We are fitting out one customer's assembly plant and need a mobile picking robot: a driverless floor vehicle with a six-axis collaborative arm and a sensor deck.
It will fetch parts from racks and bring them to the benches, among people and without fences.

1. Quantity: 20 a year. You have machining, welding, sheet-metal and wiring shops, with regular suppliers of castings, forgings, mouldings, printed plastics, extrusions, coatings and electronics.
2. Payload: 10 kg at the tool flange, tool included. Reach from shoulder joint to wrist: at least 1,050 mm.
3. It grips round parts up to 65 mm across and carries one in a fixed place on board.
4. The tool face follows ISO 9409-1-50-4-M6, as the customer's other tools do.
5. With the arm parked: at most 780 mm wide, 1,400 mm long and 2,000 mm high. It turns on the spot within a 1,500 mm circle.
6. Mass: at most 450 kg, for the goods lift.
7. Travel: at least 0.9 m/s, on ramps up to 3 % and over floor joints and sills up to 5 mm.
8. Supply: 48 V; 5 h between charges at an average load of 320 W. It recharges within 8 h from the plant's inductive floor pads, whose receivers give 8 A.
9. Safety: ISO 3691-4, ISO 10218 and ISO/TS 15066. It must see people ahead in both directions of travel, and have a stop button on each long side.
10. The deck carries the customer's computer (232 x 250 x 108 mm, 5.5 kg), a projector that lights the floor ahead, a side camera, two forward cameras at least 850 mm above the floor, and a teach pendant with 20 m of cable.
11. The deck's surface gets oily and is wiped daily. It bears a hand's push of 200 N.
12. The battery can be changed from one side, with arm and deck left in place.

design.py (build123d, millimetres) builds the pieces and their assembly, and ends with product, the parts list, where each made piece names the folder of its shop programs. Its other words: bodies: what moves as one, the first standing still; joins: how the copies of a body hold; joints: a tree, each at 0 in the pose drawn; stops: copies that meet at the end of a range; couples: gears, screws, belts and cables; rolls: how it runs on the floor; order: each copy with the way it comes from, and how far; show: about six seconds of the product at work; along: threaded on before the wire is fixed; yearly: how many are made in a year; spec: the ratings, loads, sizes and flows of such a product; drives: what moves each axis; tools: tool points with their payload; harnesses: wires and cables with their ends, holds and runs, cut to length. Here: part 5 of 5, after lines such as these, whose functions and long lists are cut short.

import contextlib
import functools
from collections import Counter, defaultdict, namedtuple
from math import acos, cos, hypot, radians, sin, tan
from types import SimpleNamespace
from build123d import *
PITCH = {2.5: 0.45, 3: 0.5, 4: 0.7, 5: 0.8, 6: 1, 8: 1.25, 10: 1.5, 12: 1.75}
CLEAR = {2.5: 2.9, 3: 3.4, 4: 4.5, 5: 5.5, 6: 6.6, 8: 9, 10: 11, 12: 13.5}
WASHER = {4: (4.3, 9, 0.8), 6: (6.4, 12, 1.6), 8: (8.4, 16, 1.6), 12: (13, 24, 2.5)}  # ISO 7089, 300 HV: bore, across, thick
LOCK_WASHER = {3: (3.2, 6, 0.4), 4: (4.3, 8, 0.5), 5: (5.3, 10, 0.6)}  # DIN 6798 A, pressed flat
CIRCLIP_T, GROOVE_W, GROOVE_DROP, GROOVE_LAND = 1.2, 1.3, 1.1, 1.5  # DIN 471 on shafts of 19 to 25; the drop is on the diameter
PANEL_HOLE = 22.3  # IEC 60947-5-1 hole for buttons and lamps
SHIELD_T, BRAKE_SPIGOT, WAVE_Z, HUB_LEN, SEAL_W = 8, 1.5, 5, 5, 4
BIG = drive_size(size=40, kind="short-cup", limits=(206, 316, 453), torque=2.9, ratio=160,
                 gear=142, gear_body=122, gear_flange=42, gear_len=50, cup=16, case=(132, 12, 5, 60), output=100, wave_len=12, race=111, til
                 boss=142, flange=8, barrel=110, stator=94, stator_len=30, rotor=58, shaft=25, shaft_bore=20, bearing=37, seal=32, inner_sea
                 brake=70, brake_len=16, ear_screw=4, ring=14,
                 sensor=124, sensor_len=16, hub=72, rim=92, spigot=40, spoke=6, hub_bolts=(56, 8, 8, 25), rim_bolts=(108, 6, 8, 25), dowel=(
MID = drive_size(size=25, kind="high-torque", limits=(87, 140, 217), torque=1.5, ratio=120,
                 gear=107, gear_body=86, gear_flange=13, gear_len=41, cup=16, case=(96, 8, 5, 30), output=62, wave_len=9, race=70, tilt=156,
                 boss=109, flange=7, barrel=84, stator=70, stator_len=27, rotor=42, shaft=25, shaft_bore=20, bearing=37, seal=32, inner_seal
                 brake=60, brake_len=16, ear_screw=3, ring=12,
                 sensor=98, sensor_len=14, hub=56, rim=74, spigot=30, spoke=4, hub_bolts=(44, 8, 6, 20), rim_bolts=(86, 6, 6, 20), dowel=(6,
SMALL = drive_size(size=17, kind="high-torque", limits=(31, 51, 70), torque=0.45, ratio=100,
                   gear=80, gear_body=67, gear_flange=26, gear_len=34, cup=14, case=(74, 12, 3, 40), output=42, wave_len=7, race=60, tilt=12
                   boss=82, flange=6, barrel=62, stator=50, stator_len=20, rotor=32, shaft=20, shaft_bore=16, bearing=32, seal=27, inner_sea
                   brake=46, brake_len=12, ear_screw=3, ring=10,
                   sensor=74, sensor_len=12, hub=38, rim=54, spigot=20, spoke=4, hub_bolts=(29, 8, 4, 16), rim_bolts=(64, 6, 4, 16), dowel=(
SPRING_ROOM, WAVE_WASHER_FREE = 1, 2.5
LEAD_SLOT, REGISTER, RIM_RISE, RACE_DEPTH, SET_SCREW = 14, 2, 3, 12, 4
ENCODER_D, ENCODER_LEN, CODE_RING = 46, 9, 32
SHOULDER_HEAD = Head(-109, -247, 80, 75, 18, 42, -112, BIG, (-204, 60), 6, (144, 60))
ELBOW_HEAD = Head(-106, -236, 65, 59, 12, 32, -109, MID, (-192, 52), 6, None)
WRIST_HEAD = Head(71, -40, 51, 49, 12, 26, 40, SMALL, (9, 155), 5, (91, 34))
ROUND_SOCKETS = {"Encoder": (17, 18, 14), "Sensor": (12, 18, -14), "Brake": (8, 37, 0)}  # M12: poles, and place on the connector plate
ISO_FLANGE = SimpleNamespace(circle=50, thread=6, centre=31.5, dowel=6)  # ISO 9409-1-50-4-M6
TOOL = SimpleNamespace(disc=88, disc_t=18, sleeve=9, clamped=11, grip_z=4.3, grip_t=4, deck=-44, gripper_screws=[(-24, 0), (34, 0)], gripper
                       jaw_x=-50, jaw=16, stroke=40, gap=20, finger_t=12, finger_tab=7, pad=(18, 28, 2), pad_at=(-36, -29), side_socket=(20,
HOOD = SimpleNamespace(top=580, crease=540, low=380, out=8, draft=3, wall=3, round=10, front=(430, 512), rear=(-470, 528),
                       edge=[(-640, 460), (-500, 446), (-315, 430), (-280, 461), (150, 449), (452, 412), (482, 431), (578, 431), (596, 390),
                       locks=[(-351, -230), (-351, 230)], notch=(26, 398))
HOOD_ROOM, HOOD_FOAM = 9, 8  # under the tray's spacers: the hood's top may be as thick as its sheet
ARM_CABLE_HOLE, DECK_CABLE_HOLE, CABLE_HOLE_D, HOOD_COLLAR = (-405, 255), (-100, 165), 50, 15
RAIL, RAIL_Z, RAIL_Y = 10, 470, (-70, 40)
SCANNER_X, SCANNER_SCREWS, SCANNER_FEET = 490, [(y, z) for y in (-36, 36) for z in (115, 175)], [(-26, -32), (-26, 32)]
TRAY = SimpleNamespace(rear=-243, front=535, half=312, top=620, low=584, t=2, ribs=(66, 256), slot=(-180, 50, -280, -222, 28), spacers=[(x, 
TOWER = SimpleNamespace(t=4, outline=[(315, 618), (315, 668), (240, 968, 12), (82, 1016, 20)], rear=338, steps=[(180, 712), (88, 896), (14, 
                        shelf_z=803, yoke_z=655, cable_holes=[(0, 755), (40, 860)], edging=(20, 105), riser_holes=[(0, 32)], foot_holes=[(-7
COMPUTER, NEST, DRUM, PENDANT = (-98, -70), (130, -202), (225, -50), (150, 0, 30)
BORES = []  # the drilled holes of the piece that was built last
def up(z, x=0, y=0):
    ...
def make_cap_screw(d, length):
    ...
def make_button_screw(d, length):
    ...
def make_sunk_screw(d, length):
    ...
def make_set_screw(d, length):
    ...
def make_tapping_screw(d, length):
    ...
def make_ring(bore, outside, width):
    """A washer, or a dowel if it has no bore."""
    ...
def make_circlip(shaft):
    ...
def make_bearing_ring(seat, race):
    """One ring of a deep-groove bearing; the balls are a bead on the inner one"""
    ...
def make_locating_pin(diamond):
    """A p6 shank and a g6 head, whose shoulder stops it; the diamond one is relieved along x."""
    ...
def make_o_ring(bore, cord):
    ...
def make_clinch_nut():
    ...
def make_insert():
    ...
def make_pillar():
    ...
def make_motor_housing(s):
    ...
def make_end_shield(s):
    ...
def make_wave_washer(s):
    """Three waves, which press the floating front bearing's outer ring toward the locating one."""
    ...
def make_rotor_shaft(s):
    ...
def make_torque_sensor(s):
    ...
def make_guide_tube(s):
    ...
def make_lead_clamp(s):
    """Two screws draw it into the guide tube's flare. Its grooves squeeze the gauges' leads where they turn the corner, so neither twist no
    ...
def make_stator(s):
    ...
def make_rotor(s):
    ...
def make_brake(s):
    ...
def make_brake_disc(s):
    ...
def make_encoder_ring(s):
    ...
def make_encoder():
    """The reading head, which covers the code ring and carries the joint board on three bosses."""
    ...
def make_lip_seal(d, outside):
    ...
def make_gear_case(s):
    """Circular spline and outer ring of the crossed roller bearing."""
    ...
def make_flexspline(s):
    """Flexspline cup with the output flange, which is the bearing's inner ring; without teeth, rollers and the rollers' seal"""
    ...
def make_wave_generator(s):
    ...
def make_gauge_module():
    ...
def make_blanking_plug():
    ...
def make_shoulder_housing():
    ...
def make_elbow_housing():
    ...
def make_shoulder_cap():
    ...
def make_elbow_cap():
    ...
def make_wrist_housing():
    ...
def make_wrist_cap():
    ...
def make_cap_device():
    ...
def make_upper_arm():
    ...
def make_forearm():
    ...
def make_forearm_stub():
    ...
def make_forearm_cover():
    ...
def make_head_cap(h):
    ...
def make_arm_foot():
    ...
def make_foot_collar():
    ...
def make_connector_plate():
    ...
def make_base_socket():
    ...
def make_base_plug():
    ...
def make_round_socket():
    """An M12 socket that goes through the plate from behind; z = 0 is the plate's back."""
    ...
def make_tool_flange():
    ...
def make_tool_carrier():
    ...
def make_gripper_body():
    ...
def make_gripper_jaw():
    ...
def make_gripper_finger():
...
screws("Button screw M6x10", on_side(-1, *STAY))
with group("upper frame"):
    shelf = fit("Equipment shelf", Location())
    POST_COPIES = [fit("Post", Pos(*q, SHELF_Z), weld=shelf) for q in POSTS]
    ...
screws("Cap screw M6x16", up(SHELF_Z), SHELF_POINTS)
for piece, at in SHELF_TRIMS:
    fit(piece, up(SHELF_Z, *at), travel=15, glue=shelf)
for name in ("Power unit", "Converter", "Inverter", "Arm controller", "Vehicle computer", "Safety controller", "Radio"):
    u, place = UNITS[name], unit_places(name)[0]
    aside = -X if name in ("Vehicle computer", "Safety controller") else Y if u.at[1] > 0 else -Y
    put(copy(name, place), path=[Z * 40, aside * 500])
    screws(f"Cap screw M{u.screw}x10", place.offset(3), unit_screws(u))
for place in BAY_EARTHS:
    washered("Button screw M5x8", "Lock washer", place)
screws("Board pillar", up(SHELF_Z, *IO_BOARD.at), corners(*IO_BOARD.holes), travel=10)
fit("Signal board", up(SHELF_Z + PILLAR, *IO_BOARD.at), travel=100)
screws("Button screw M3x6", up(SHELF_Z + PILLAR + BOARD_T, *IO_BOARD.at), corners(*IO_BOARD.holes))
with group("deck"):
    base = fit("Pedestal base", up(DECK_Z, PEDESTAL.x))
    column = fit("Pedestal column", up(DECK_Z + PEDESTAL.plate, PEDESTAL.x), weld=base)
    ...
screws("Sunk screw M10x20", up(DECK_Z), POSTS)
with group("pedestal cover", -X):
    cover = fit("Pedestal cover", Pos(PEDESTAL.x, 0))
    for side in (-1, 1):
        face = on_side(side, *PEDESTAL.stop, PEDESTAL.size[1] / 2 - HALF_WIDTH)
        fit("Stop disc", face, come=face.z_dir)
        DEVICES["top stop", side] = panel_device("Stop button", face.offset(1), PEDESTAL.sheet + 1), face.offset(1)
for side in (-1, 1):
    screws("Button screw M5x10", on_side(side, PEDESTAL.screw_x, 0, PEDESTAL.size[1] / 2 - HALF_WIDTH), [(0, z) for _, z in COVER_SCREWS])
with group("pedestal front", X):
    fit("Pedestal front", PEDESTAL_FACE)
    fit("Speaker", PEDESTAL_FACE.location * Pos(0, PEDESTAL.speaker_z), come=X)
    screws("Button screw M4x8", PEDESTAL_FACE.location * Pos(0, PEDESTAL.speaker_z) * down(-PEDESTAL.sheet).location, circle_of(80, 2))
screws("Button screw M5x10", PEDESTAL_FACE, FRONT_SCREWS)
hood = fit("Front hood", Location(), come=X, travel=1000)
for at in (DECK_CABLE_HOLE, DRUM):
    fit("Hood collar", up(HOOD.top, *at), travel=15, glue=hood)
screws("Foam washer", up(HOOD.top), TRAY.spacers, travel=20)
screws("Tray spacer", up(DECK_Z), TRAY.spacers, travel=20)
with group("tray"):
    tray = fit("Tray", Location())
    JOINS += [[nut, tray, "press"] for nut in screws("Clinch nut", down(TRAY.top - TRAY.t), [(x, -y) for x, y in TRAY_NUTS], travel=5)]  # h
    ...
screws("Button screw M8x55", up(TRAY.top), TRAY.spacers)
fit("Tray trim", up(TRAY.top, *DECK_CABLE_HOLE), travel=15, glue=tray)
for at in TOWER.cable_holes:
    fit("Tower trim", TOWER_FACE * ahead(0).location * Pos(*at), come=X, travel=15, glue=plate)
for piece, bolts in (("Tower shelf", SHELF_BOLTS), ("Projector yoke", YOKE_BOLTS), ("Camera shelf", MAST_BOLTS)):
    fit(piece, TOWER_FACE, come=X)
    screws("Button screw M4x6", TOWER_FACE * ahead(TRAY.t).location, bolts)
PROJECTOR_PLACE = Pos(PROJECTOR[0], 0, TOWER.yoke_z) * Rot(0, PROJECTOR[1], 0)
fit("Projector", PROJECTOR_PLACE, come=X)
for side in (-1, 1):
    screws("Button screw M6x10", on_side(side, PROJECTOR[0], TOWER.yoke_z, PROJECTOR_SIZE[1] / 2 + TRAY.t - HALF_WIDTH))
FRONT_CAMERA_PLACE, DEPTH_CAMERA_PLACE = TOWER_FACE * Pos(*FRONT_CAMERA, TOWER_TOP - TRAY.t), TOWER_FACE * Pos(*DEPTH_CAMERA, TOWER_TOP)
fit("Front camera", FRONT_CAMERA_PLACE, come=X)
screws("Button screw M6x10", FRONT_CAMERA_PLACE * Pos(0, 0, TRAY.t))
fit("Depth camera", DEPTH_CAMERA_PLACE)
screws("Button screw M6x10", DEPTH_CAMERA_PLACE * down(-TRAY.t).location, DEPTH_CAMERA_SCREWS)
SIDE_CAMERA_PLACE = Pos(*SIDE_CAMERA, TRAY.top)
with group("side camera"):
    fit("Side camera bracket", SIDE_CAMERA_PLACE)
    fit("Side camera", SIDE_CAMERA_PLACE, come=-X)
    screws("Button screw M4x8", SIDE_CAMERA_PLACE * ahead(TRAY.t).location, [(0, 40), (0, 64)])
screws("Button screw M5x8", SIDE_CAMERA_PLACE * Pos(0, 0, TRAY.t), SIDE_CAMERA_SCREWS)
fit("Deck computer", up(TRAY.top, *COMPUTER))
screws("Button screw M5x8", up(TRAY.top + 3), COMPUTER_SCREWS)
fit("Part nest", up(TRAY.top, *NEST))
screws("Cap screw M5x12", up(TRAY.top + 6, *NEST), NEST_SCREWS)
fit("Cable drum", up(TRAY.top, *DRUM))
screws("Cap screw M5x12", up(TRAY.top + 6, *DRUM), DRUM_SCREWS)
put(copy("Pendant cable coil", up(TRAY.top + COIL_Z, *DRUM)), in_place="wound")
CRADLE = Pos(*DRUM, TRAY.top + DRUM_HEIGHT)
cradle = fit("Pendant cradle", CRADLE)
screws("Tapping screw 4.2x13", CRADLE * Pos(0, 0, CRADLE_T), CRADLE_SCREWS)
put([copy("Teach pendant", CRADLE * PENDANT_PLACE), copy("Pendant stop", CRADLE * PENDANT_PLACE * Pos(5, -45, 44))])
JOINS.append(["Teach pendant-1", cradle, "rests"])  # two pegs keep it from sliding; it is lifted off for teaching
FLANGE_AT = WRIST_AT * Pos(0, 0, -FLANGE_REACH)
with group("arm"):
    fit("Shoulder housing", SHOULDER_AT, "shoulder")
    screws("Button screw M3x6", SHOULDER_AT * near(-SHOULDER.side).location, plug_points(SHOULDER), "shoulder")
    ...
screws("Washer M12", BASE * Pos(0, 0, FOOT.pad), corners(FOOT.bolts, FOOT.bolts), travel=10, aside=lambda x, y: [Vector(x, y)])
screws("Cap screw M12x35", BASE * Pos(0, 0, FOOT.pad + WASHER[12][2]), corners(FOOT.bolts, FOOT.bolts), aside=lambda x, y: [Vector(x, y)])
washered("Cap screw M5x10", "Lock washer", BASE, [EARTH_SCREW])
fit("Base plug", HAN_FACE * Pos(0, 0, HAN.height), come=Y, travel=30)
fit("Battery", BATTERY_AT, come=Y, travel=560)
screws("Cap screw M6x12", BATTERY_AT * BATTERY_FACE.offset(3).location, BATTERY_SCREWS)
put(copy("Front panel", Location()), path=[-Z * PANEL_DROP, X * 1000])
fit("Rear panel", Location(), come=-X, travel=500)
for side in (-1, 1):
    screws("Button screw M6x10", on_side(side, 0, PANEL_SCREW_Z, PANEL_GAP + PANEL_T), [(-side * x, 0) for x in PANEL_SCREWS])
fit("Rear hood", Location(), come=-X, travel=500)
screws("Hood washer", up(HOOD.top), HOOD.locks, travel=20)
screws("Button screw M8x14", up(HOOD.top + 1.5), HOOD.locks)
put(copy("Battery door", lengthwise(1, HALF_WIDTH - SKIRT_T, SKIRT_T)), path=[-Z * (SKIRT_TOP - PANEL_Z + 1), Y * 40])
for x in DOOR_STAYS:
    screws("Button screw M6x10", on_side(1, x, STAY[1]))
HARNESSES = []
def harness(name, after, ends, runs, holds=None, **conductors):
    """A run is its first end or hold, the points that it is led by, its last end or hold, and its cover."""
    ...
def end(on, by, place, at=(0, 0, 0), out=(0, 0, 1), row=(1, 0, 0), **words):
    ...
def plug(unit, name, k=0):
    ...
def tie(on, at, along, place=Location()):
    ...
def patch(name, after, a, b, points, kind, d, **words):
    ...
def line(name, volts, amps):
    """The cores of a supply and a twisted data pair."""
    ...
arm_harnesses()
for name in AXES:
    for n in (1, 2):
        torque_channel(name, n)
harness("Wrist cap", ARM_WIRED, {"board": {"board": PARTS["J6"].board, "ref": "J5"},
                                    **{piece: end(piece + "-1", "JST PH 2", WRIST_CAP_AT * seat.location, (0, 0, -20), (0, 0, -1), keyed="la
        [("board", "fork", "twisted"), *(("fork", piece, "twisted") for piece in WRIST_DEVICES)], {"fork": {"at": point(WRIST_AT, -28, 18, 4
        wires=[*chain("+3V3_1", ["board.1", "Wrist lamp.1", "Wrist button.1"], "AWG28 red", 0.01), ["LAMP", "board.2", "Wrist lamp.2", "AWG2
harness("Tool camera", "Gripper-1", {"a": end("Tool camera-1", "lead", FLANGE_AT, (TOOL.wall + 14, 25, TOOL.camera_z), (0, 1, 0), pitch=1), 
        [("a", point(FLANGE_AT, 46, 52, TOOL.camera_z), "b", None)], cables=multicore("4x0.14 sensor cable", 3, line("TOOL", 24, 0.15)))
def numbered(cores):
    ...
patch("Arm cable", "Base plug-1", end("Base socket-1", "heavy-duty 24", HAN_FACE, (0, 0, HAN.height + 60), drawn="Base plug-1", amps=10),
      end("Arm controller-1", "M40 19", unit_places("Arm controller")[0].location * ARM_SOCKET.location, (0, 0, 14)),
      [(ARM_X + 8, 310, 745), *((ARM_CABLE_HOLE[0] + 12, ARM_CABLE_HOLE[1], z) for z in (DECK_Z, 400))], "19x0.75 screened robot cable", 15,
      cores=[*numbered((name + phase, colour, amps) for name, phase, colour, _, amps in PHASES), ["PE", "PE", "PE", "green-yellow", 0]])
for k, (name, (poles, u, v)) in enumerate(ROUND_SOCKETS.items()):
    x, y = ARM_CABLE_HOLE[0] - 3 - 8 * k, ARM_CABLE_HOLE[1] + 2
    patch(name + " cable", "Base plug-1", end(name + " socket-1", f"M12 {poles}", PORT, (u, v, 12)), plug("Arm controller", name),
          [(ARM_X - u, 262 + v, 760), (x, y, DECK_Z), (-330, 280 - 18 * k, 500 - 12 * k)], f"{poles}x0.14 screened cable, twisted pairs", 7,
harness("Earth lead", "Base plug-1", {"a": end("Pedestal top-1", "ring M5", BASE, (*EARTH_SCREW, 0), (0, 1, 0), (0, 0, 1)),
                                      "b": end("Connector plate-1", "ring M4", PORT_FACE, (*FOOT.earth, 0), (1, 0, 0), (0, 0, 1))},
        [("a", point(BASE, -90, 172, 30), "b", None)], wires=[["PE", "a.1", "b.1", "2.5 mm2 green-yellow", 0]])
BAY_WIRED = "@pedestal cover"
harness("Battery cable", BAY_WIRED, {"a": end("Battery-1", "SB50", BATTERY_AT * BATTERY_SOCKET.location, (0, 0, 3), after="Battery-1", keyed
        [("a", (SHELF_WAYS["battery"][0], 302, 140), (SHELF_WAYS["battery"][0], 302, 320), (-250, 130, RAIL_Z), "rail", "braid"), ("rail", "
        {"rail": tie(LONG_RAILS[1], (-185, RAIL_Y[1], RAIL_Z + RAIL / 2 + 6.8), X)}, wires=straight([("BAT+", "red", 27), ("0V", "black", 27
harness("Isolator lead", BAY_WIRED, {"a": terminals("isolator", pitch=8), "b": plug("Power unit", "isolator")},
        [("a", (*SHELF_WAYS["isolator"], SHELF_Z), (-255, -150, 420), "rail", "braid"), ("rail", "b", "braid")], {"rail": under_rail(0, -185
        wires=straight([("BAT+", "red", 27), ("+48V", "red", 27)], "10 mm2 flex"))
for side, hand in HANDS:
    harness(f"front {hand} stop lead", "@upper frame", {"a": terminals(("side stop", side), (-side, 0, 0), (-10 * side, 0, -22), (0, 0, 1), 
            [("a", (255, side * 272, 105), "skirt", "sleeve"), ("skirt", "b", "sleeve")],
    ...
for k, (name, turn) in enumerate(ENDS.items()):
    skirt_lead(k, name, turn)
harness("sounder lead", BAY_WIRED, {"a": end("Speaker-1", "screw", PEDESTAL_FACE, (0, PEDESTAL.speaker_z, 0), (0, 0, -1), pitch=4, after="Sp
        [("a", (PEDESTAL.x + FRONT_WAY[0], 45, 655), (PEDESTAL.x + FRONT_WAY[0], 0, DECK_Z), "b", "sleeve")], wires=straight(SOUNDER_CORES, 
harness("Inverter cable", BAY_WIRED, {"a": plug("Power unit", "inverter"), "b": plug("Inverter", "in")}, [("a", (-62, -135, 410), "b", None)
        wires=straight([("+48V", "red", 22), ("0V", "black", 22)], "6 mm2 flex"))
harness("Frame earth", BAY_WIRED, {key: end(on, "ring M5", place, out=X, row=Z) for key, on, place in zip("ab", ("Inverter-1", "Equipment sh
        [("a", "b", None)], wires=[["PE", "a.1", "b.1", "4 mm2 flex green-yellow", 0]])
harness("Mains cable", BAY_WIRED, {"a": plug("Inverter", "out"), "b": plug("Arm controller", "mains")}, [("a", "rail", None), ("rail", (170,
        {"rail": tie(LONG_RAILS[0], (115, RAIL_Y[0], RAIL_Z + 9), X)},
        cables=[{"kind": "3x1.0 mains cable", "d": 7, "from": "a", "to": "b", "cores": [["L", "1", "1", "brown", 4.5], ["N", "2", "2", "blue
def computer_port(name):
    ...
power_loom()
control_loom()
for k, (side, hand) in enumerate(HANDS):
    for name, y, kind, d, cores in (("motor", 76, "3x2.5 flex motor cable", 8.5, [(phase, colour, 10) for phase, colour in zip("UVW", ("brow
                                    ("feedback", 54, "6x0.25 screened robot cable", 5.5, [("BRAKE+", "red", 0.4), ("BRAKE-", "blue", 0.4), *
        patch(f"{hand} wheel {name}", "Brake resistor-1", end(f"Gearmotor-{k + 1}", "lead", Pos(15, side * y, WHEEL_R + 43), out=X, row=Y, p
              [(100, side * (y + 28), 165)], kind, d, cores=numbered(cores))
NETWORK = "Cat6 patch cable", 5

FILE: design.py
SCAN_DATA = {name: end(f"Laser scanner-{k}", "RJ45", turn * Pos(SCANNER_X, 0) * SCANNER_PORTS["RJ45"].location, (0, 0, 3)) for k, (name, turn) in enumerate(ENDS.items(), 1)}
harness("Front scanner network", BAY_WIRED, {"a": plug("Vehicle computer", "front"), "b": SCAN_DATA["front"]},
        [("a", (-290, -105, 435), "tie 0", None), *((f"tie {k}", f"tie {k + 1}", None) for k in range(4)), ("tie 4", (400, -70, 440), (520, -20, 340), "b", None)],
        {f"tie {k}": tie(LONG_RAILS[0], (-215 + 130 * k, RAIL_Y[0] - RAIL / 2 - 2.8, RAIL_Z), X) for k in range(5)}, cables=[{"kind": NETWORK[0], "d": NETWORK[1], "from": "a", "to": "b"}])
patch("Rear scanner network", BAY_WIRED, plug("Vehicle computer", "rear"), SCAN_DATA["rear"], [(-475, -50, 375)], *NETWORK)
patch("Safety network", BAY_WIRED, plug("Vehicle computer", "safety"), plug("Safety controller", "net"), [(-405, 25, 395)], *NETWORK)
patch("Arm network", BAY_WIRED, plug("Vehicle computer", "arm"), plug("Arm controller", "net"), [(-340, -20, 470), (-290, 20, 490), (-200, 95, 475)], *NETWORK)
patch("Radio network", BAY_WIRED, plug("Vehicle computer", "radio"), plug("Radio", "net"), [(-375, -205, 385)], *NETWORK, amps=0.2)
patch("Deck network", "Deck computer-1", plug("Vehicle computer", "deck") | {"after": BAY_WIRED}, computer_port("net"),
      [(-325, -85, 460), (-240, 10, 520), (*moved([DECK_CABLE_HOLE], (-8, 5))[0], HOOD.top), (-95, 155, 660)], *NETWORK)

# Deck. Feed, coil and lead of the pendant are one cable, here in three lengths
PENDANT_CORES = numbered([*line("PENDANT", 24, 0.35), *((f"stop {n}{link}", "yellow", 0.05) for n in (1, 2) for link in "ef"), *((f"enable {n}{link}", "grey", 0.05) for n in (1, 2) for link in "ab")])

patch("Pendant feed", "Pendant cable coil-1", end("Pendant cable coil-1", "lead", up(TRAY.top + COIL_Z, *DRUM), (68, 0, 62), -X, Y), plug("Arm controller", "pendant"),
      [(*DRUM, TRAY.top + 30), (*DRUM, HOOD.top), (210, 0, 480)], "12x0.25 screened cable", 8, cores=PENDANT_CORES)
patch("Pendant lead", "Teach pendant-1", end("Pendant cable coil-1", "lead", up(TRAY.top + COIL_Z, *DRUM), (0, 106.5, 33), (-1, 0.25, 0), Z), end("Teach pendant-1", "lead", CRADLE * PENDANT_PLACE, (-100, 76, 25), Y),
      [(120, 110, 705), (20, 120, 745)], "12x0.25 screened cable", 8, cores=PENDANT_CORES)
patch("Side camera", "Deck computer-1", end("Side camera-1", "lead", SIDE_CAMERA_PLACE, (0, -31, 52), X, Y), computer_port("side"), [(-170, -285, 650)], "USB cable", 3.5, amps=0.3)
OPTICS = {"projector": end("Projector-1", "USB-A", PROJECTOR_PLACE * PROJECTOR_PORT.location, (0, 0, 3)), "front": end("Front camera-1", "USB-A", FRONT_CAMERA_PLACE * FRONT_CAMERA_PORT.location, (0, 0, 3)),
          "depth": end("Depth camera-1", "USB-A", DEPTH_CAMERA_PLACE * DEPTH_CAMERA_PORT.location, (0, 0, 3))}
for k, (name, hole, outside) in enumerate((("projector", 0, [(575, 70, 760), (580, 135, 730)]), ("front", 1, []), ("depth", 1, [(575, 90, 930), (545, 110, 1040)]))):
    y, z = TOWER.cable_holes[hole]
    lane, lying = 120 + 12 * k, TRAY.top + 2.3
    harness(name + " USB", "Deck computer-1", {"a": computer_port(name), "b": OPTICS[name]},
            [("a", "first", None), ("first", "second", None), ("second", (TOWER.rear, 40 + 10 * k, z - 60), (TRAY.front, y + 6 * (k - 1), z), *outside, "b", None)],
            {key: {"by": "tape", "on": "Tray-1", "at": (x, lane, lying), "along": X} for key, x in (("first", 110), ("second", 200))},
            cables=[{"kind": "USB cable", "d": 4, "from": "a", "to": "b", "amps": 1.5}])

def copies(piece, part):
    """All copies of a piece. The holes that were just tapped in it are kept, for the list of a bought unit's threads."""
    THREADS[piece] = [{"male": False, "d": b.d, "pitch": PITCH[b.d], "from": b.at, "to": b.at - b.out * b.depth} for b in BORES if "tap" in b.kind]
    BORES.clear()
    return [place * part for place in PLACES[piece]]


if __name__ == "__main__":
    assembly = Compound(children=[
        *copies("Floor plate", make_floor_plate()),  # Floor plate
        *copies("Chassis web", make_chassis_web()),  # Chassis web
        *copies("Battery web", make_battery_web()),  # Battery web
        *copies("Bulkhead", make_bulkhead()),  # Bulkhead
        *copies("Caster pad", make_caster_pad()),  # Caster pad
        *copies("Skirt stay", make_skirt_stay()),  # Skirt stay
        *copies("Rocker", make_rocker()),  # Rocker
        *copies("Rocker bush", make_rocker_bush()),  # Rocker bush
        *copies("Gearmotor", make_gearmotor()),  # Gearmotor
        *copies("Gearmotor output", make_gearmotor_output()),  # Gearmotor output
        *copies("Cap screw M8x25", make_cap_screw(8, 25)),  # Cap screw M8x25
        *copies("Pivot pin", make_pivot_pin()),  # Pivot pin
        *copies("Wide washer", make_ring(10.5, 28, 4)),  # Wide washer
        *copies("Cap screw M10x25", make_cap_screw(10, 25)),  # Cap screw M10x25
        *copies("Wheel hub", make_wheel_hub()),  # Wheel hub
        *copies("Tyre", make_tyre()),  # Tyre
        *copies("Cap screw M6x30", make_cap_screw(6, 30)),  # Cap screw M6x30
        *copies("Caster plate", make_caster_plate()),  # Caster plate
        *copies("Caster fork", make_caster_fork()),  # Caster fork
        *copies("Caster wheel", make_caster_wheel()),  # Caster wheel
        *copies("Cap screw M8x16", make_cap_screw(8, 16)),  # Cap screw M8x16
        *copies("Scanner bracket", make_scanner_bracket()),  # Scanner bracket
        *copies("Laser scanner", make_scanner()),  # Laser scanner
        *copies("Cap screw M5x10", make_cap_screw(5, 10)),  # Cap screw M5x10
        *copies("Wheel controller", make_unit("Wheel controller")),  # Wheel controller
        *copies("Charging receiver", make_unit("Charging receiver")),  # Charging receiver
        *copies("Brake resistor", make_unit("Brake resistor")),  # Brake resistor
        *copies("Battery", make_battery()),  # Battery
        *copies("Cap screw M6x12", make_cap_screw(6, 12)),  # Cap screw M6x12
        *copies("Front skirt", make_front_skirt()),  # Front skirt
        *copies("Skirt tab", make_skirt_tab()),  # Skirt tab
        *copies("Hatch lug", make_hatch_lug()),  # Hatch lug
        *copies("Corner lamp", make_corner_lamp()),  # Corner lamp
        *copies("Panel nut", make_panel_nut(22, 27, 5)),  # Panel nut
        *copies("Green button", make_button()),  # Green button
        *copies("Yellow button", make_button()),  # Yellow button
        *copies("Red button", make_button()),  # Red button
        *copies("Blue button", make_button()),  # Blue button
        *copies("Stop cup", make_stop_cup()),  # Stop cup
        *copies("Tapping screw 4.2x13", make_tapping_screw(4.2, 13)),  # Tapping screw 4.2x13
        *copies("Stop button", make_stop_button()),  # Stop button
        *copies("Cap screw M8x14", make_cap_screw(8, 14)),  # Cap screw M8x14
        *copies("Scanner hatch", make_scanner_hatch()),  # Scanner hatch
        *copies("Button screw M6x10", make_button_screw(6, 10)),  # Button screw M6x10
        *copies("Rear skirt", make_rear_skirt()),  # Rear skirt
        *copies("Battery door", make_battery_door()),  # Battery door
        *copies("Isolator cup", make_isolator_cup()),  # Isolator cup
        *copies("Isolator", make_isolator()),  # Isolator
        *copies("Equipment shelf", make_equipment_shelf()),  # Equipment shelf
        *copies("Post", make_post()),  # Post
        *copies("Post cap", make_post_cap()),  # Post cap
        *copies("Panel block", make_panel_block()),  # Panel block
        *copies("Cross rail", make_rail(CROSS_RAIL)),  # Cross rail
        *copies("Long rail", make_rail(LONG_RAIL)),  # Long rail
        *copies("Cap screw M6x16", make_cap_screw(6, 16)),  # Cap screw M6x16
        *copies("Bay trim", make_trim("Bay trim")),  # Bay trim
        *copies("Battery cable trim", make_trim("Battery cable trim")),  # Battery cable trim
        *copies("Shelf trim", make_trim("Shelf trim")),  # Shelf trim
        *copies("Power unit", make_unit("Power unit")),  # Power unit
        *copies("Converter", make_unit("Converter")),  # Converter
        *copies("Inverter", make_unit("Inverter")),  # Inverter
        *copies("Cap screw M6x10", make_cap_screw(6, 10)),  # Cap screw M6x10
        *copies("Arm controller", make_unit("Arm controller")),  # Arm controller
        *copies("Vehicle computer", make_unit("Vehicle computer")),  # Vehicle computer
        *copies("Safety controller", make_unit("Safety controller")),  # Safety controller
        *copies("Radio", make_unit("Radio")),  # Radio
        *copies("Button screw M5x8", make_button_screw(5, 8)),  # Button screw M5x8
        *copies("Board pillar", make_pillar()),  # Board pillar
        *copies("Signal board", make_signal_board()),  # Signal board
        *copies("Button screw M3x6", make_button_screw(3, 6)),  # Button screw M3x6
        *copies("Pedestal base", make_pedestal_base()),  # Pedestal base
        *copies("Pedestal column", make_pedestal_column()),  # Pedestal column
        *copies("Pedestal top", make_pedestal_top()),  # Pedestal top
        *copies("Locating pin", make_locating_pin(False)),  # Locating pin
        *copies("Diamond pin", make_locating_pin(True)),  # Diamond pin
        *copies("Dowel 6x16", make_ring(0, 6, 16)),  # Dowel 6x16
        *copies("Deck plate", make_deck_plate()),  # Deck plate
        *copies("Sunk screw M10x20", make_sunk_screw(10, 20)),  # Sunk screw M10x20
        *copies("Front panel", make_front_panel()),  # Front panel
        *copies("Rear panel", make_rear_panel()),  # Rear panel
        *copies("Pedestal cover", make_pedestal_cover()),  # Pedestal cover
        *copies("Stop disc", make_ring(PANEL_HOLE, 90, 1)),  # Stop disc
        *copies("Button screw M5x10", make_button_screw(5, 10)),  # Button screw M5x10
        *copies("Pedestal front", make_pedestal_front()),  # Pedestal front
        *copies("Speaker", make_speaker()),  # Speaker
        *copies("Button screw M4x8", make_button_screw(4, 8)),  # Button screw M4x8
        *copies("Front hood", make_front_hood()),  # Front hood
        *copies("Hood collar", make_hood_collar()),  # Hood collar
        *copies("Rear hood", make_rear_hood()),  # Rear hood
        *copies("Hood washer", make_ring(8.4, 24, 1.5)),  # Hood washer
        *copies("Button screw M8x14", make_button_screw(8, 14)),  # Button screw M8x14
        *copies("Foam washer", make_ring(14.5, 28, HOOD_FOAM)),  # Foam washer
        *copies("Tray spacer", make_tray_spacer()),  # Tray spacer
        *copies("Tray", make_tray()),  # Tray
        *copies("Clinch nut", make_clinch_nut()),  # Clinch nut
        *copies("Tray rib", make_tray_rib()),  # Tray rib
        *copies("Tower plate", make_tower_plate()),  # Tower plate
        *copies("Tower cheek", make_tower_cheek()),  # Tower cheek
        *copies("Lower step", make_lower_step()),  # Lower step
        *copies("Middle step", make_middle_step()),  # Middle step
        *copies("Bin rail", make_bin_rail()),  # Bin rail
        *copies("Top step", make_top_step()),  # Top step
        *copies("Step edging", make_step_edging()),  # Step edging
        *copies("Button screw M8x55", make_button_screw(8, 55)),  # Button screw M8x55
        *copies("Tray trim", make_trim("Tray trim")),  # Tray trim
        *copies("Tower trim", make_trim("Tower trim")),  # Tower trim
        *copies("Tower shelf", make_tower_shelf()),  # Tower shelf
        *copies("Button screw M4x6", make_button_screw(4, 6)),  # Button screw M4x6
        *copies("Projector yoke", make_projector_yoke()),  # Projector yoke
        *copies("Camera shelf", make_camera_shelf()),  # Camera shelf
        *copies("Projector", make_projector()),  # Projector
        *copies("Front camera", make_front_camera()),  # Front camera
        *copies("Depth camera", make_depth_camera()),  # Depth camera
        *copies("Side camera bracket", make_side_camera_bracket()),  # Side camera bracket
        *copies("Side camera", make_side_camera()),  # Side camera
        *copies("Deck computer", make_deck_computer()),  # Deck computer
        *copies("Part nest", make_part_nest()),  # Part nest
        *copies("Cap screw M5x12", make_cap_screw(5, 12)),  # Cap screw M5x12
        *copies("Cable drum", make_cable_drum()),  # Cable drum
        *copies("Pendant cable coil", make_cable_coil()),  # Pendant cable coil
        *copies("Pendant cradle", make_pendant_cradle()),  # Pendant cradle
        *copies("Teach pendant", make_pendant()),  # Teach pendant
        *copies("Pendant stop", make_pendant_stop()),  # Pendant stop
        *copies("Shoulder housing", make_shoulder_housing()),  # Shoulder housing
        *copies("Motor housing 40", make_motor_housing(BIG)),  # Motor housing 40
        *copies("Bearing 6805 outer ring", make_bearing_ring(37, 28.9)),  # Bearing 6805 outer ring
        *copies("Bearing 6805 inner ring", make_bearing_ring(25, 28.8)),  # Bearing 6805 inner ring
        *copies("Stator 40", make_stator(BIG)),  # Stator 40
        *copies("Rotor shaft 40", make_rotor_shaft(BIG)),  # Rotor shaft 40
        *copies("Rotor 40", make_rotor(BIG)),  # Rotor 40
        *copies("Wave washer 37", make_wave_washer(BIG)),  # Wave washer 37
        *copies("End shield 40", make_end_shield(BIG)),  # End shield 40
        *copies("Brake 40", make_brake(BIG)),  # Brake 40
        *copies("Brake disc 40", make_brake_disc(BIG)),  # Brake disc 40
        *copies("Cap screw M4x20", make_cap_screw(4, 20)),  # Cap screw M4x20
        *copies("Encoder ring 24", make_encoder_ring(BIG)),  # Encoder ring 24
        *copies("Set screw M3x4", make_set_screw(3, SET_SCREW)),  # Set screw M3x4
        *copies("Encoder", make_encoder()),  # Encoder
        *copies("Button screw M3x16", make_button_screw(3, 16)),  # Button screw M3x16
        *copies("Joint board", make_joint_board()),  # Joint board
        *copies("Lip seal 24", make_lip_seal(BIG.stub, BIG.seal)),  # Lip seal 24
        *copies("Lip seal 22", make_lip_seal(BIG.nose, BIG.inner_seal[1])),  # Lip seal 22
        *copies("Circlip 25", make_circlip(BIG.shaft)),  # Circlip 25
        *copies("Circlip 24", make_circlip(BIG.stub)),  # Circlip 24
        *copies("Cap screw M3x10", make_cap_screw(3, 10)),  # Cap screw M3x10
        *copies("O-ring 40", make_o_ring(BIG.o_ring, 2)),  # O-ring 40
        *copies("Gear case 40", make_gear_case(BIG)),  # Gear case 40
        *copies("Flexspline 40", make_flexspline(BIG)),  # Flexspline 40
        *copies("Wave generator 40", make_wave_generator(BIG)),  # Wave generator 40
        *copies("Cap screw M5x60", make_cap_screw(5, 60)),  # Cap screw M5x60
        *copies("Torque sensor 40", make_torque_sensor(BIG)),  # Torque sensor 40
        *copies("Guide tube 40", make_guide_tube(BIG)),  # Guide tube 40
        *copies("Gauge module", make_gauge_module()),  # Gauge module
        *copies("Lead clamp 15", make_lead_clamp(BIG)),  # Lead clamp 15
        *copies("Cap screw M2.5x8", make_cap_screw(2.5, 8)),  # Cap screw M2.5x8
        *copies("Dowel 8x20", make_ring(0, 8, 20)),  # Dowel 8x20
        *copies("Washer M8", make_ring(*WASHER[8])),  # Washer M8
        *copies("Arm foot", make_arm_foot()),  # Arm foot
        *copies("Upper arm", make_upper_arm()),  # Upper arm
        *copies("Elbow housing", make_elbow_housing()),  # Elbow housing
        *copies("Motor housing 25", make_motor_housing(MID)),  # Motor housing 25
        *copies("Stator 25", make_stator(MID)),  # Stator 25
        *copies("Rotor shaft 25", make_rotor_shaft(MID)),  # Rotor shaft 25
        *copies("Rotor 25", make_rotor(MID)),  # Rotor 25
        *copies("End shield 25", make_end_shield(MID)),  # End shield 25
        *copies("Brake 25", make_brake(MID)),  # Brake 25
        *copies("Brake disc 25", make_brake_disc(MID)),  # Brake disc 25
        *copies("Cap screw M3x20", make_cap_screw(3, 20)),  # Cap screw M3x20
        *copies("O-ring 25", make_o_ring(MID.o_ring, 2)),  # O-ring 25
        *copies("Gear case 25", make_gear_case(MID)),  # Gear case 25
        *copies("Flexspline 25", make_flexspline(MID)),  # Flexspline 25
        *copies("Wave generator 25", make_wave_generator(MID)),  # Wave generator 25
        *copies("Cap screw M5x30", make_cap_screw(5, 30)),  # Cap screw M5x30
        *copies("Torque sensor 25", make_torque_sensor(MID)),  # Torque sensor 25
        *copies("Guide tube 25", make_guide_tube(MID)),  # Guide tube 25
        *copies("Motor housing 17", make_motor_housing(SMALL)),  # Motor housing 17
        *copies("Bearing 6804 outer ring", make_bearing_ring(32, 23.9)),  # Bearing 6804 outer ring
        *copies("Bearing 6804 inner ring", make_bearing_ring(20, 23.8)),  # Bearing 6804 inner ring
        *copies("Stator 17", make_stator(SMALL)),  # Stator 17
        *copies("Rotor shaft 17", make_rotor_shaft(SMALL)),  # Rotor shaft 17
        *copies("Rotor 17", make_rotor(SMALL)),  # Rotor 17
        *copies("Wave washer 32", make_wave_washer(SMALL)),  # Wave washer 32
        *copies("End shield 17", make_end_shield(SMALL)),  # End shield 17
        *copies("Brake 17", make_brake(SMALL)),  # Brake 17
        *copies("Brake disc 17", make_brake_disc(SMALL)),  # Brake disc 17
        *copies("Encoder ring 19", make_encoder_ring(SMALL)),  # Encoder ring 19
        *copies("Lip seal 19", make_lip_seal(SMALL.stub, SMALL.seal)),  # Lip seal 19
        *copies("Lip seal 18", make_lip_seal(SMALL.nose, SMALL.inner_seal[1])),  # Lip seal 18
        *copies("Circlip 20", make_circlip(SMALL.shaft)),  # Circlip 20
        *copies("Circlip 19", make_circlip(SMALL.stub)),  # Circlip 19
        *copies("O-ring 17", make_o_ring(SMALL.o_ring, 2)),  # O-ring 17
        *copies("Gear case 17", make_gear_case(SMALL)),  # Gear case 17
        *copies("Flexspline 17", make_flexspline(SMALL)),  # Flexspline 17
        *copies("Wave generator 17", make_wave_generator(SMALL)),  # Wave generator 17
        *copies("Cap screw M3x40", make_cap_screw(3, 40)),  # Cap screw M3x40
        *copies("Torque sensor 17", make_torque_sensor(SMALL)),  # Torque sensor 17
        *copies("Guide tube 17", make_guide_tube(SMALL)),  # Guide tube 17
        *copies("Lead clamp 11", make_lead_clamp(SMALL)),  # Lead clamp 11
        *copies("Dowel 4x14", make_ring(0, 4, 14)),  # Dowel 4x14
        *copies("Washer M4", make_ring(*WASHER[4])),  # Washer M4
        *copies("Forearm stub", make_forearm_stub()),  # Forearm stub
        *copies("Cap screw M6x25", make_cap_screw(6, 25)),  # Cap screw M6x25
        *copies("Forearm", make_forearm()),  # Forearm
        *copies("Cap screw M4x16", make_cap_screw(4, 16)),  # Cap screw M4x16
        *copies("Wrist housing", make_wrist_housing()),  # Wrist housing
        *copies("Tool flange", make_tool_flange()),  # Tool flange
        *copies("Button screw M3x8", make_button_screw(3, 8)),  # Button screw M3x8
        *copies("Lock washer M3", make_ring(*LOCK_WASHER[3])),  # Lock washer M3
        *copies("Lock washer M4", make_ring(*LOCK_WASHER[4])),  # Lock washer M4
        *copies("Lock washer M5", make_ring(*LOCK_WASHER[5])),  # Lock washer M5
        *copies("Connector plate", make_connector_plate()),  # Connector plate
        *copies("Encoder socket", make_round_socket()),  # Encoder socket
        *copies("Sensor socket", make_round_socket()),  # Sensor socket
        *copies("Brake socket", make_round_socket()),  # Brake socket
        *copies("Small panel nut", make_panel_nut(16, 19, 3)),  # Small panel nut
        *copies("Base socket", make_base_socket()),  # Base socket
        *copies("Button screw M4x10", make_button_screw(4, 10)),  # Button screw M4x10
        *copies("Cable grip", make_ring(2, ISO_FLANGE.centre + 0.8, TOOL.grip_t)),  # Cable grip
        *copies("Tool carrier", make_tool_carrier()),  # Tool carrier
        *copies("Insert M4x6", make_insert()),  # Insert M4x6
        *copies("Screw sleeve", make_ring(CLEAR[6], TOOL.sleeve, TOOL.clamped)),  # Screw sleeve
        *copies("Tool camera", make_tool_camera()),  # Tool camera
        *copies("Cap screw M4x12", make_cap_screw(4, 12)),  # Cap screw M4x12
        *copies("Washer M6", make_ring(*WASHER[6])),  # Washer M6
        *copies("Cap screw M6x20", make_cap_screw(6, 20)),  # Cap screw M6x20
        *copies("Gripper", make_gripper_body()),  # Gripper
        *copies("Gripper jaw", make_gripper_jaw()),  # Gripper jaw
        *copies("Cap screw M4x40", make_cap_screw(4, 40)),  # Cap screw M4x40
        *copies("Gripper finger", make_gripper_finger()),  # Gripper finger
        *copies("Finger pad", make_finger_pad()),  # Finger pad
        *copies("Shoulder cap", make_shoulder_cap()),  # Shoulder cap
        *copies("Elbow cap", make_elbow_cap()),  # Elbow cap
        *copies("Blanking plug", make_blanking_plug()),  # Blanking plug
        *copies("Wrist cap", make_wrist_cap()),  # Wrist cap
        *copies("Wrist lamp", make_cap_device()),  # Wrist lamp
        *copies("Wrist button", make_cap_device()),  # Wrist button
        *copies("Large head cap", make_head_cap(SHOULDER_HEAD)),  # Large head cap
        *copies("Middle head cap", make_head_cap(ELBOW_HEAD)),  # Middle head cap
        *copies("Small head cap", make_head_cap(WRIST_HEAD)),  # Small head cap
        *copies("Forearm cover", make_forearm_cover()),  # Forearm cover
        *copies("Foot collar", make_foot_collar()),  # Foot collar
        *copies("Washer M12", make_ring(*WASHER[12])),  # Washer M12
        *copies("Cap screw M12x35", make_cap_screw(12, 35)),  # Cap screw M12x35
        *copies("Base plug", make_base_plug()),  # Base plug
    ])


def made(material, finish, *names):
    return {name: {"folder": name.lower().replace(" ", "_"), "material": material, "finish": finish} for name in names}


def bought(name, what, grams, finish, material="aluminium", threads=()):
    return {name: {"bought": what, "grams": grams, "finish": finish, "material": material, "threads": [*threads, *THREADS.get(name, ())]}}


def opened(gap):
    """The jaws' places for this gap between the pads."""
    return dict.fromkeys(JAWS, (TOOL.gap - gap) / 2)


def small_panel_thread(to):
    return [{"male": True, "d": 16, "pitch": 1, "from": [0, 0, 0], "to": [0, 0, to]}]


WHITE, BLUE, RED, BLACK = "#eceef2 paint", "#1d3f9e paint", "#d0261c plastic", "#161616 paint"
SIZES = (BIG, MID, SMALL)
PANEL_THREAD = [{"male": True, "d": 22, "pitch": 1, "from": [0, 0, 0], "to": [0, 0, -14]}]
STANDARD = {"Cap screw": "ISO4762", "Button screw": "ISO7380", "Sunk screw": "ISO10642", "Set screw": "ISO4026", "Tapping screw": "TAPPING", "Dowel": "ISO2338", "Washer": "ISO7089", "Insert": "INSERT"}
pieces = {
    **made("cast iron", WHITE, "Arm foot"),
    **made("aluminium A356", WHITE, "Shoulder housing", "Upper arm", "Elbow housing", "Forearm", "Wrist housing"),
    **made("PA12", BLUE, "Shoulder cap", "Elbow cap", "Wrist cap", "Large head cap", "Middle head cap", "Small head cap"),
    **made("PA12", WHITE, "Forearm cover", "Foot collar"),
    **made("PA12", "#ece8d2 plastic", "Tool carrier", "Part nest"),
    **made("PA12", "black plastic", "Stop cup", "Isolator cup", "Cable drum", *(f"Lead clamp {s.cable_bore}" for s in SIZES)),
    **made("aluminium 6061-T6", "aluminium", "Tray spacer", "Gripper finger", "Forearm stub", *(f"{name} {s.size}" for s in SIZES for name in ("Motor housing", "End shield"))),
    **made("aluminium 6061-T6", "#8a8a88 paint", "Wheel hub"),
    **made("alloy steel 42CrMo4", "blackened steel", "Pivot pin", *(f"{name} {s.size}" for s in SIZES for name in ("Rotor shaft", "Torque sensor"))),
    **made("acetal (POM)", "white plastic", *(f"Guide tube {s.size}" for s in SIZES)),
    **made("phosphor bronze", "bronze", "Rocker bush"),
    **made("mild steel S235", BLACK, "Floor plate", "Chassis web", "Battery web", "Bulkhead", "Caster pad", "Skirt stay", "Rocker", "Scanner bracket", "Front skirt", "Rear skirt", "Skirt tab", "Hatch lug",
           "Scanner hatch", "Battery door", "Front panel", "Rear panel", "Equipment shelf", "Post", "Post cap", "Panel block", "Cross rail", "Long rail", "Deck plate", "Pendant cradle"),
    **made("mild steel S235", "dark grey paint", "Pedestal base", "Pedestal column", "Pedestal top"),
    **made("mild steel S235", "#eeece6 paint", "Pedestal cover", "Pedestal front"),
    **made("stainless steel 304", "stainless steel", "Tray", "Tray rib", "Tower plate", "Tower cheek", "Lower step", "Middle step", "Top step", "Step edging", "Bin rail", "Tower shelf", "Camera shelf", "Projector yoke",
           "Side camera bracket", "Connector plate", "Tool flange"),
    **made("ABS", RED, "Front hood", "Rear hood"),
    **made("FR4", "green", "Joint board", "Signal board"),
    **{name: {"bought": STANDARD[name.rpartition(" ")[0]] + " " + name.rpartition(" ")[2]} for name in PLACES if name.rpartition(" ")[0] in STANDARD},
    **{f"Bearing {kind} {part} ring": {"bought": f"BEARING {kind}"} for kind in (6804, 6805) for part in ("inner", "outer")},
    **{f"O-ring {s.size}": {"bought": f"ORING {s.o_ring}x2"} for s in SIZES},
    "Clinch nut": {"bought": "CLINCH M5"},
    **bought("Cable grip", "rubber cable grommet for a 31.5 bore", 6, "black rubber", "rubber EPDM"),  # its slit is left out
    **{name: bought(name, "self-adhesive rubber edge trim, cut to length", round((size[0] + size[1]) / 20), "black rubber", "rubber EPDM")[name] for name, size in TRIMS.items()},
    **bought("Hood collar", "self-adhesive rubber sleeve grommet for a 50 hole", 7, "black rubber", "rubber EPDM"),
    **bought("Hood washer", "rubber washer 8.4 x 24 x 1.5", 1, "grey rubber", "rubber EPDM"),
    **bought("Foam washer", "sponge rubber washer 14.5 x 28 x 8", 0.6, "black rubber", "foam"),
    **bought("Wide washer", "DIN 6340 hardened washer 10.5 x 28 x 4", 17, "blackened steel", "steel"),
    **bought("Screw sleeve", "compression limiter 6.6 x 9 x 11", 3, "brass", "brass"),
    **bought("Board pillar", "hexagon pillar M3 x 8, male and female", 1.5, "brass", "brass", [{"male": True, "d": 3, "pitch": 0.5, "from": [0, 0, 0], "to": [0, 0, -5]}]),
    **bought("Panel nut", "panel nut M22 x 1", 2, "black plastic", "PA6", [{"male": False, "d": 22, "pitch": 1, "from": [0, 0, 0], "to": [0, 0, -5]}]),
    **bought("Corner lamp", "amber LED lamp 24 V 1 W, 22 mm", 25, "#ffb020 plastic", "PC", PANEL_THREAD),
    **bought("Stop button", "emergency stop button, 22 mm, two NC contacts 24 V 2 A", 60, RED, "PA6", PANEL_THREAD),
    **bought("Isolator", "battery isolator switch 48 V 63 A, 22 mm", 90, "dark grey plastic", "PA6", PANEL_THREAD),
    **bought("Stop disc", "yellow backing disc for a stop button, 90 mm", 8, "#e0a800 plastic", "ABS"),
    **bought("Gauge module", "shear strain gauge bridge with amplifier, 3.3 V", 0.5, "black plastic", "PA6"),
    **bought("Encoder", "hollow-shaft absolute encoder 12 V, 17 bits a turn and 16 bits of turns, which it counts without power or battery (Wiegand), with serial safety output", 25, "black plastic", "PA6"),
    **bought("Locating pin", "hardened locating pin 8 g6 x 8.5, round, with press shank 6 p6", 5.5, "steel", "steel"),
    **bought("Diamond pin", "hardened locating pin 8 g6 x 8.5, diamond, with press shank 6 p6", 4.5, "steel", "steel"),
    **bought("Finger pad", "self-adhesive NBR grip pad 18 x 28 x 2", 1.2, "black rubber", "rubber NBR"),
    **bought("Blanking plug", "rubber blanking plug for a 16 mm hole", 2, "black rubber", "rubber EPDM"),
    **bought("Small panel nut", "panel nut M16 x 1", 2.5, "chrome", "brass", [{"male": False, "d": 16, "pitch": 1, "from": [0, 0, 0], "to": [0, 0, -3]}]),
    **bought("Wrist lamp", "green LED indicator 3.3 V 8 mA, 16 mm", 8, "#30c070 plastic", "PC", small_panel_thread(-10)),
    **bought("Wrist button", "push button, 16 mm, one NO contact 24 V 0.1 A", 10, "aluminium", "aluminium", small_panel_thread(-10)),
    **bought("Tyre", "polyurethane tread ring 200 x 46, for bonding", 480, "black rubber", "rubber"),
    **bought("Laser scanner", "safety laser scanner 24 V 6 W, 270 degrees, with four field sets and scan data over Ethernet", 1200, "black plastic"),
    **bought("Battery", "slide-in LiFePO4 battery 48 V 40 Ah with BMS, protection, thermistor, shunt, CAN port, charge enable contact and slow 40 A fuse", 21000, "dark grey paint"),
    **bought("Wheel controller", "brushless servo controller 48 V 10 A, 20 A for 2 s, with 24 V logic supply, safe stop inputs, encoder output and brake output", 650, "aluminium"),
    **bought("Charging receiver", "inductive charging receiver 48 V 8 A, with CAN port and enable input", 1400, "black plastic"),
    **bought("Brake resistor", "brake chopper with resistor 48 V 100 W", 400, "aluminium"),
    **bought("Arm controller", "compact six-axis robot controller 230 V 1 kVA, with safe brake outputs and a safety unit for force limiting", 10500, "light grey paint", "steel"),
    **bought("Inverter", "sine inverter 48 V to 230 V, 1200 W, with fuse and residual-current breaker", 4200, "blue paint"),
    **bought("Power unit", "fuse box with two safety contactors 48 V 50 A, and a fused charging input on the battery's side of the isolator loop", 1300, "grey plastic", "PC V0"),
    **bought("Converter", "DC converter 48 V to 24 V, 300 W, four fused outputs", 700, "aluminium"),
    **bought("Vehicle computer", "fanless vehicle computer 24 V 25 W, with a PoE port", 1300, "aluminium"),
    **bought("Safety controller", "two-channel safety controller 24 V 5 W, with speed monitor for two wheels", 500, "yellow plastic", "PC V0"),
    **bought("Radio", "WLAN client, powered over Ethernet, 4 W", 200, "grey plastic", "ABS"),
    **bought("Deck computer", "fanless industrial computer 24 V 60 W", 5500, "#b5b3ab paint"),
    **bought("Speaker", "surface speaker with sounder 24 V 3 W", 180, "white plastic", "ABS"),
    **bought("Projector", "LED projector, USB 5 V 7 W", 650, "black plastic", "ABS"),
    **bought("Depth camera", "time-of-flight depth camera, USB 5 V", 650, "black plastic", "ABS"),
    **bought("Front camera", "stereo camera on a ball mount, USB 5 V", 200, "black plastic", "ABS"),
    **bought("Side camera", "cube camera, USB 5 V", 110, "#ece8d2 plastic", "ABS"),
    **bought("Tool camera", "smart camera 24 V 3 W", 190, "#1f5fd0 paint"),
    **bought("Pendant cable coil", "pendant cable, 20 m, wound", 1600, "black rubber", "rubber"),
}
for name in pieces:
    if name.startswith(("Button screw", "Washer", "Cap screw M12")):
        pieces[name]["finish"] = "zinc steel"
for d, grams in zip(LOCK_WASHER, (0.06, 0.13, 0.25)):  # their teeth are left out
    pieces |= bought(f"Lock washer M{d}", f"DIN 6798 A serrated lock washer M{d}", grams, "zinc steel", "steel")
for colour, finish in (("Green", "#bfeccf"), ("Yellow", "#d8b040"), ("Red", "#c02030"), ("Blue", "#2868d0")):
    pieces |= bought(colour + " button", colour.lower() + " push button, 22 mm, two NO contacts 24 V 1 A", 20, finish + " plastic", "PC", PANEL_THREAD)

for what, finish, material, parts in (
        ("brushless servo motor 48 V 400 W with 30:1 planetary gearbox, encoder and brake", "blackened steel", "steel", {"Gearmotor": 8200, "Gearmotor output": 1300}),
        ("swivel castor 100 mm, 300 kg", "zinc steel", "steel", {"Caster plate": 500, "Caster fork": 380, "Caster wheel": 520}),
        ("parallel gripper with servo motor 24 V 12 W and holding brake, 80 mm stroke, 140 N a jaw", "aluminium", "aluminium", {"Gripper": 700, "Gripper jaw": 30}),
        ("heavy-duty connector of size 6B with locking levers, 24 crimp contacts 250 V 10 A and earth", "aluminium", "aluminium", {"Base socket": 130, "Base plug": 190}),
        ("teach pendant 24 V 8 W", "#26262c plastic", "ABS", {"Teach pendant": 720, "Pendant stop": 10})):
    for name, grams in parts.items():
        pieces |= bought(name, what, grams, RED if name == "Pendant stop" else finish, material)
for s, watts, holding, grams in ((BIG, 900, 3, (870, 300, 2200, 950, 480, 380, 40)), (MID, 470, 1.5, (450, 120, 1010, 350, 130, 270, 40)),
                                 (SMALL, 190, 0.6, (160, 38, 590, 230, 50, 105, 20))):
    motor, brake = f"frameless servo motor {s.stator} mm, 200 V {watts} W, {s.torque} N m", f"spring-applied brake 24 V, {holding} N m"
    limits = "rated {} N m at 2000 rpm, {} on average, {} peak".format(*s.limits)
    gear = f"{s.kind} strain wave reducer size {s.size}, {s.ratio}:1, {limits}, with crossed roller bearing of {s.race} mm for a tilting moment of {s.tilt} N m"
    for name, what, mass in zip(("Stator", "Rotor", "Gear case", "Flexspline", "Wave generator", "Brake", "Brake disc"), (motor, motor, gear, gear, gear, brake, brake), grams):
        pieces |= bought(f"{name} {s.size}", what, mass, "copper" if name == "Stator" else "steel", "steel")
    pieces |= bought(f"Encoder ring {s.stub}", f"code ring with hub for the absolute encoder, {s.stub} x {CODE_RING} x {HUB_LEN}", 14, "blackened steel", "steel")
    for d, outside in ((s.stub, s.seal), s.inner_seal):
        pieces |= bought(f"Lip seal {d}", f"shaft seal {d} x {outside} x {SEAL_W} NBR", 2, "black rubber", "rubber NBR")
    for d in (s.shaft, s.stub):
        pieces |= bought(f"Circlip {d}", f"DIN 471 circlip {d} x {CIRCLIP_T}", 1.5, "blackened steel", "spring steel")
        pieces[f"Circlip {d}"]["flexible"] = True
    pieces |= bought(f"Wave washer {s.bearing}", f"wave spring washer for a {s.bearing} mm bearing seat, 0.3 thick, {WAVE_WASHER_FREE} high when free", 0.7, "blackened steel", "spring steel")
    pieces[f"Wave washer {s.bearing}"]["flexible"] = True
for name, (poles, *_) in ROUND_SOCKETS.items():
    pieces |= bought(name + " socket", f"screened M12 panel socket, {poles} poles", 18, "chrome", "brass", small_panel_thread(12))

product = {
    "name": "Mobile picking robot with a six-axis collaborative arm",
    "yearly": 20,
    "pieces": pieces,
    "bodies": BODIES,
    "joins": JOINS,
    "joints": JOINTS,
    "stops": STOPS,
    "couples": COUPLES,
    "drives": DRIVES,
    "rolls": {"along": [1, 0, 0], "wheels": ROLLING},
    "tools": [{"on": "Tool flange-1", "at": FLANGE_AT.position, "payload_kg": 10}],
    "harnesses": HARNESSES,
    "order": ORDER,
    "show": [{"move": {"roll": 400, **opened(2 * TOOL.stroke)}, "seconds": 1.2},
             {"move": {"J1": 80, "J2": 20, "J3": 75, "J4": 25, "J5": -50, "J6": 90}, "seconds": 1.6},
             {"move": opened(60), "seconds": 0.4},
             {"move": {"J2": -5, "J3": 5, "J4": 0, "J5": -10, "J6": 0}, "seconds": 0.9},
             {"move": {"J1": -48, "J6": 42}, "seconds": 1.1},
             {"move": {"J2": 28, "J3": 35, "J5": -7}, "seconds": 0.5},
             {"move": {"J2": 36, "J3": 37, "J5": -1}, "seconds": 0.3},
             {"move": opened(2 * TOOL.stroke), "seconds": 0.3},
             {"move": {"J1": 0, "J2": 0, "J3": 0, "J5": 0, "J6": 0, **opened(TOOL.gap)}, "seconds": 1}],
    "spec": {"grams": 380000,
             "size": [None, 700, None], "volts": 48, "watts": 320, "run_hours": 5, "mates": [["Tool flange-1", "PCD 50"]]},
}
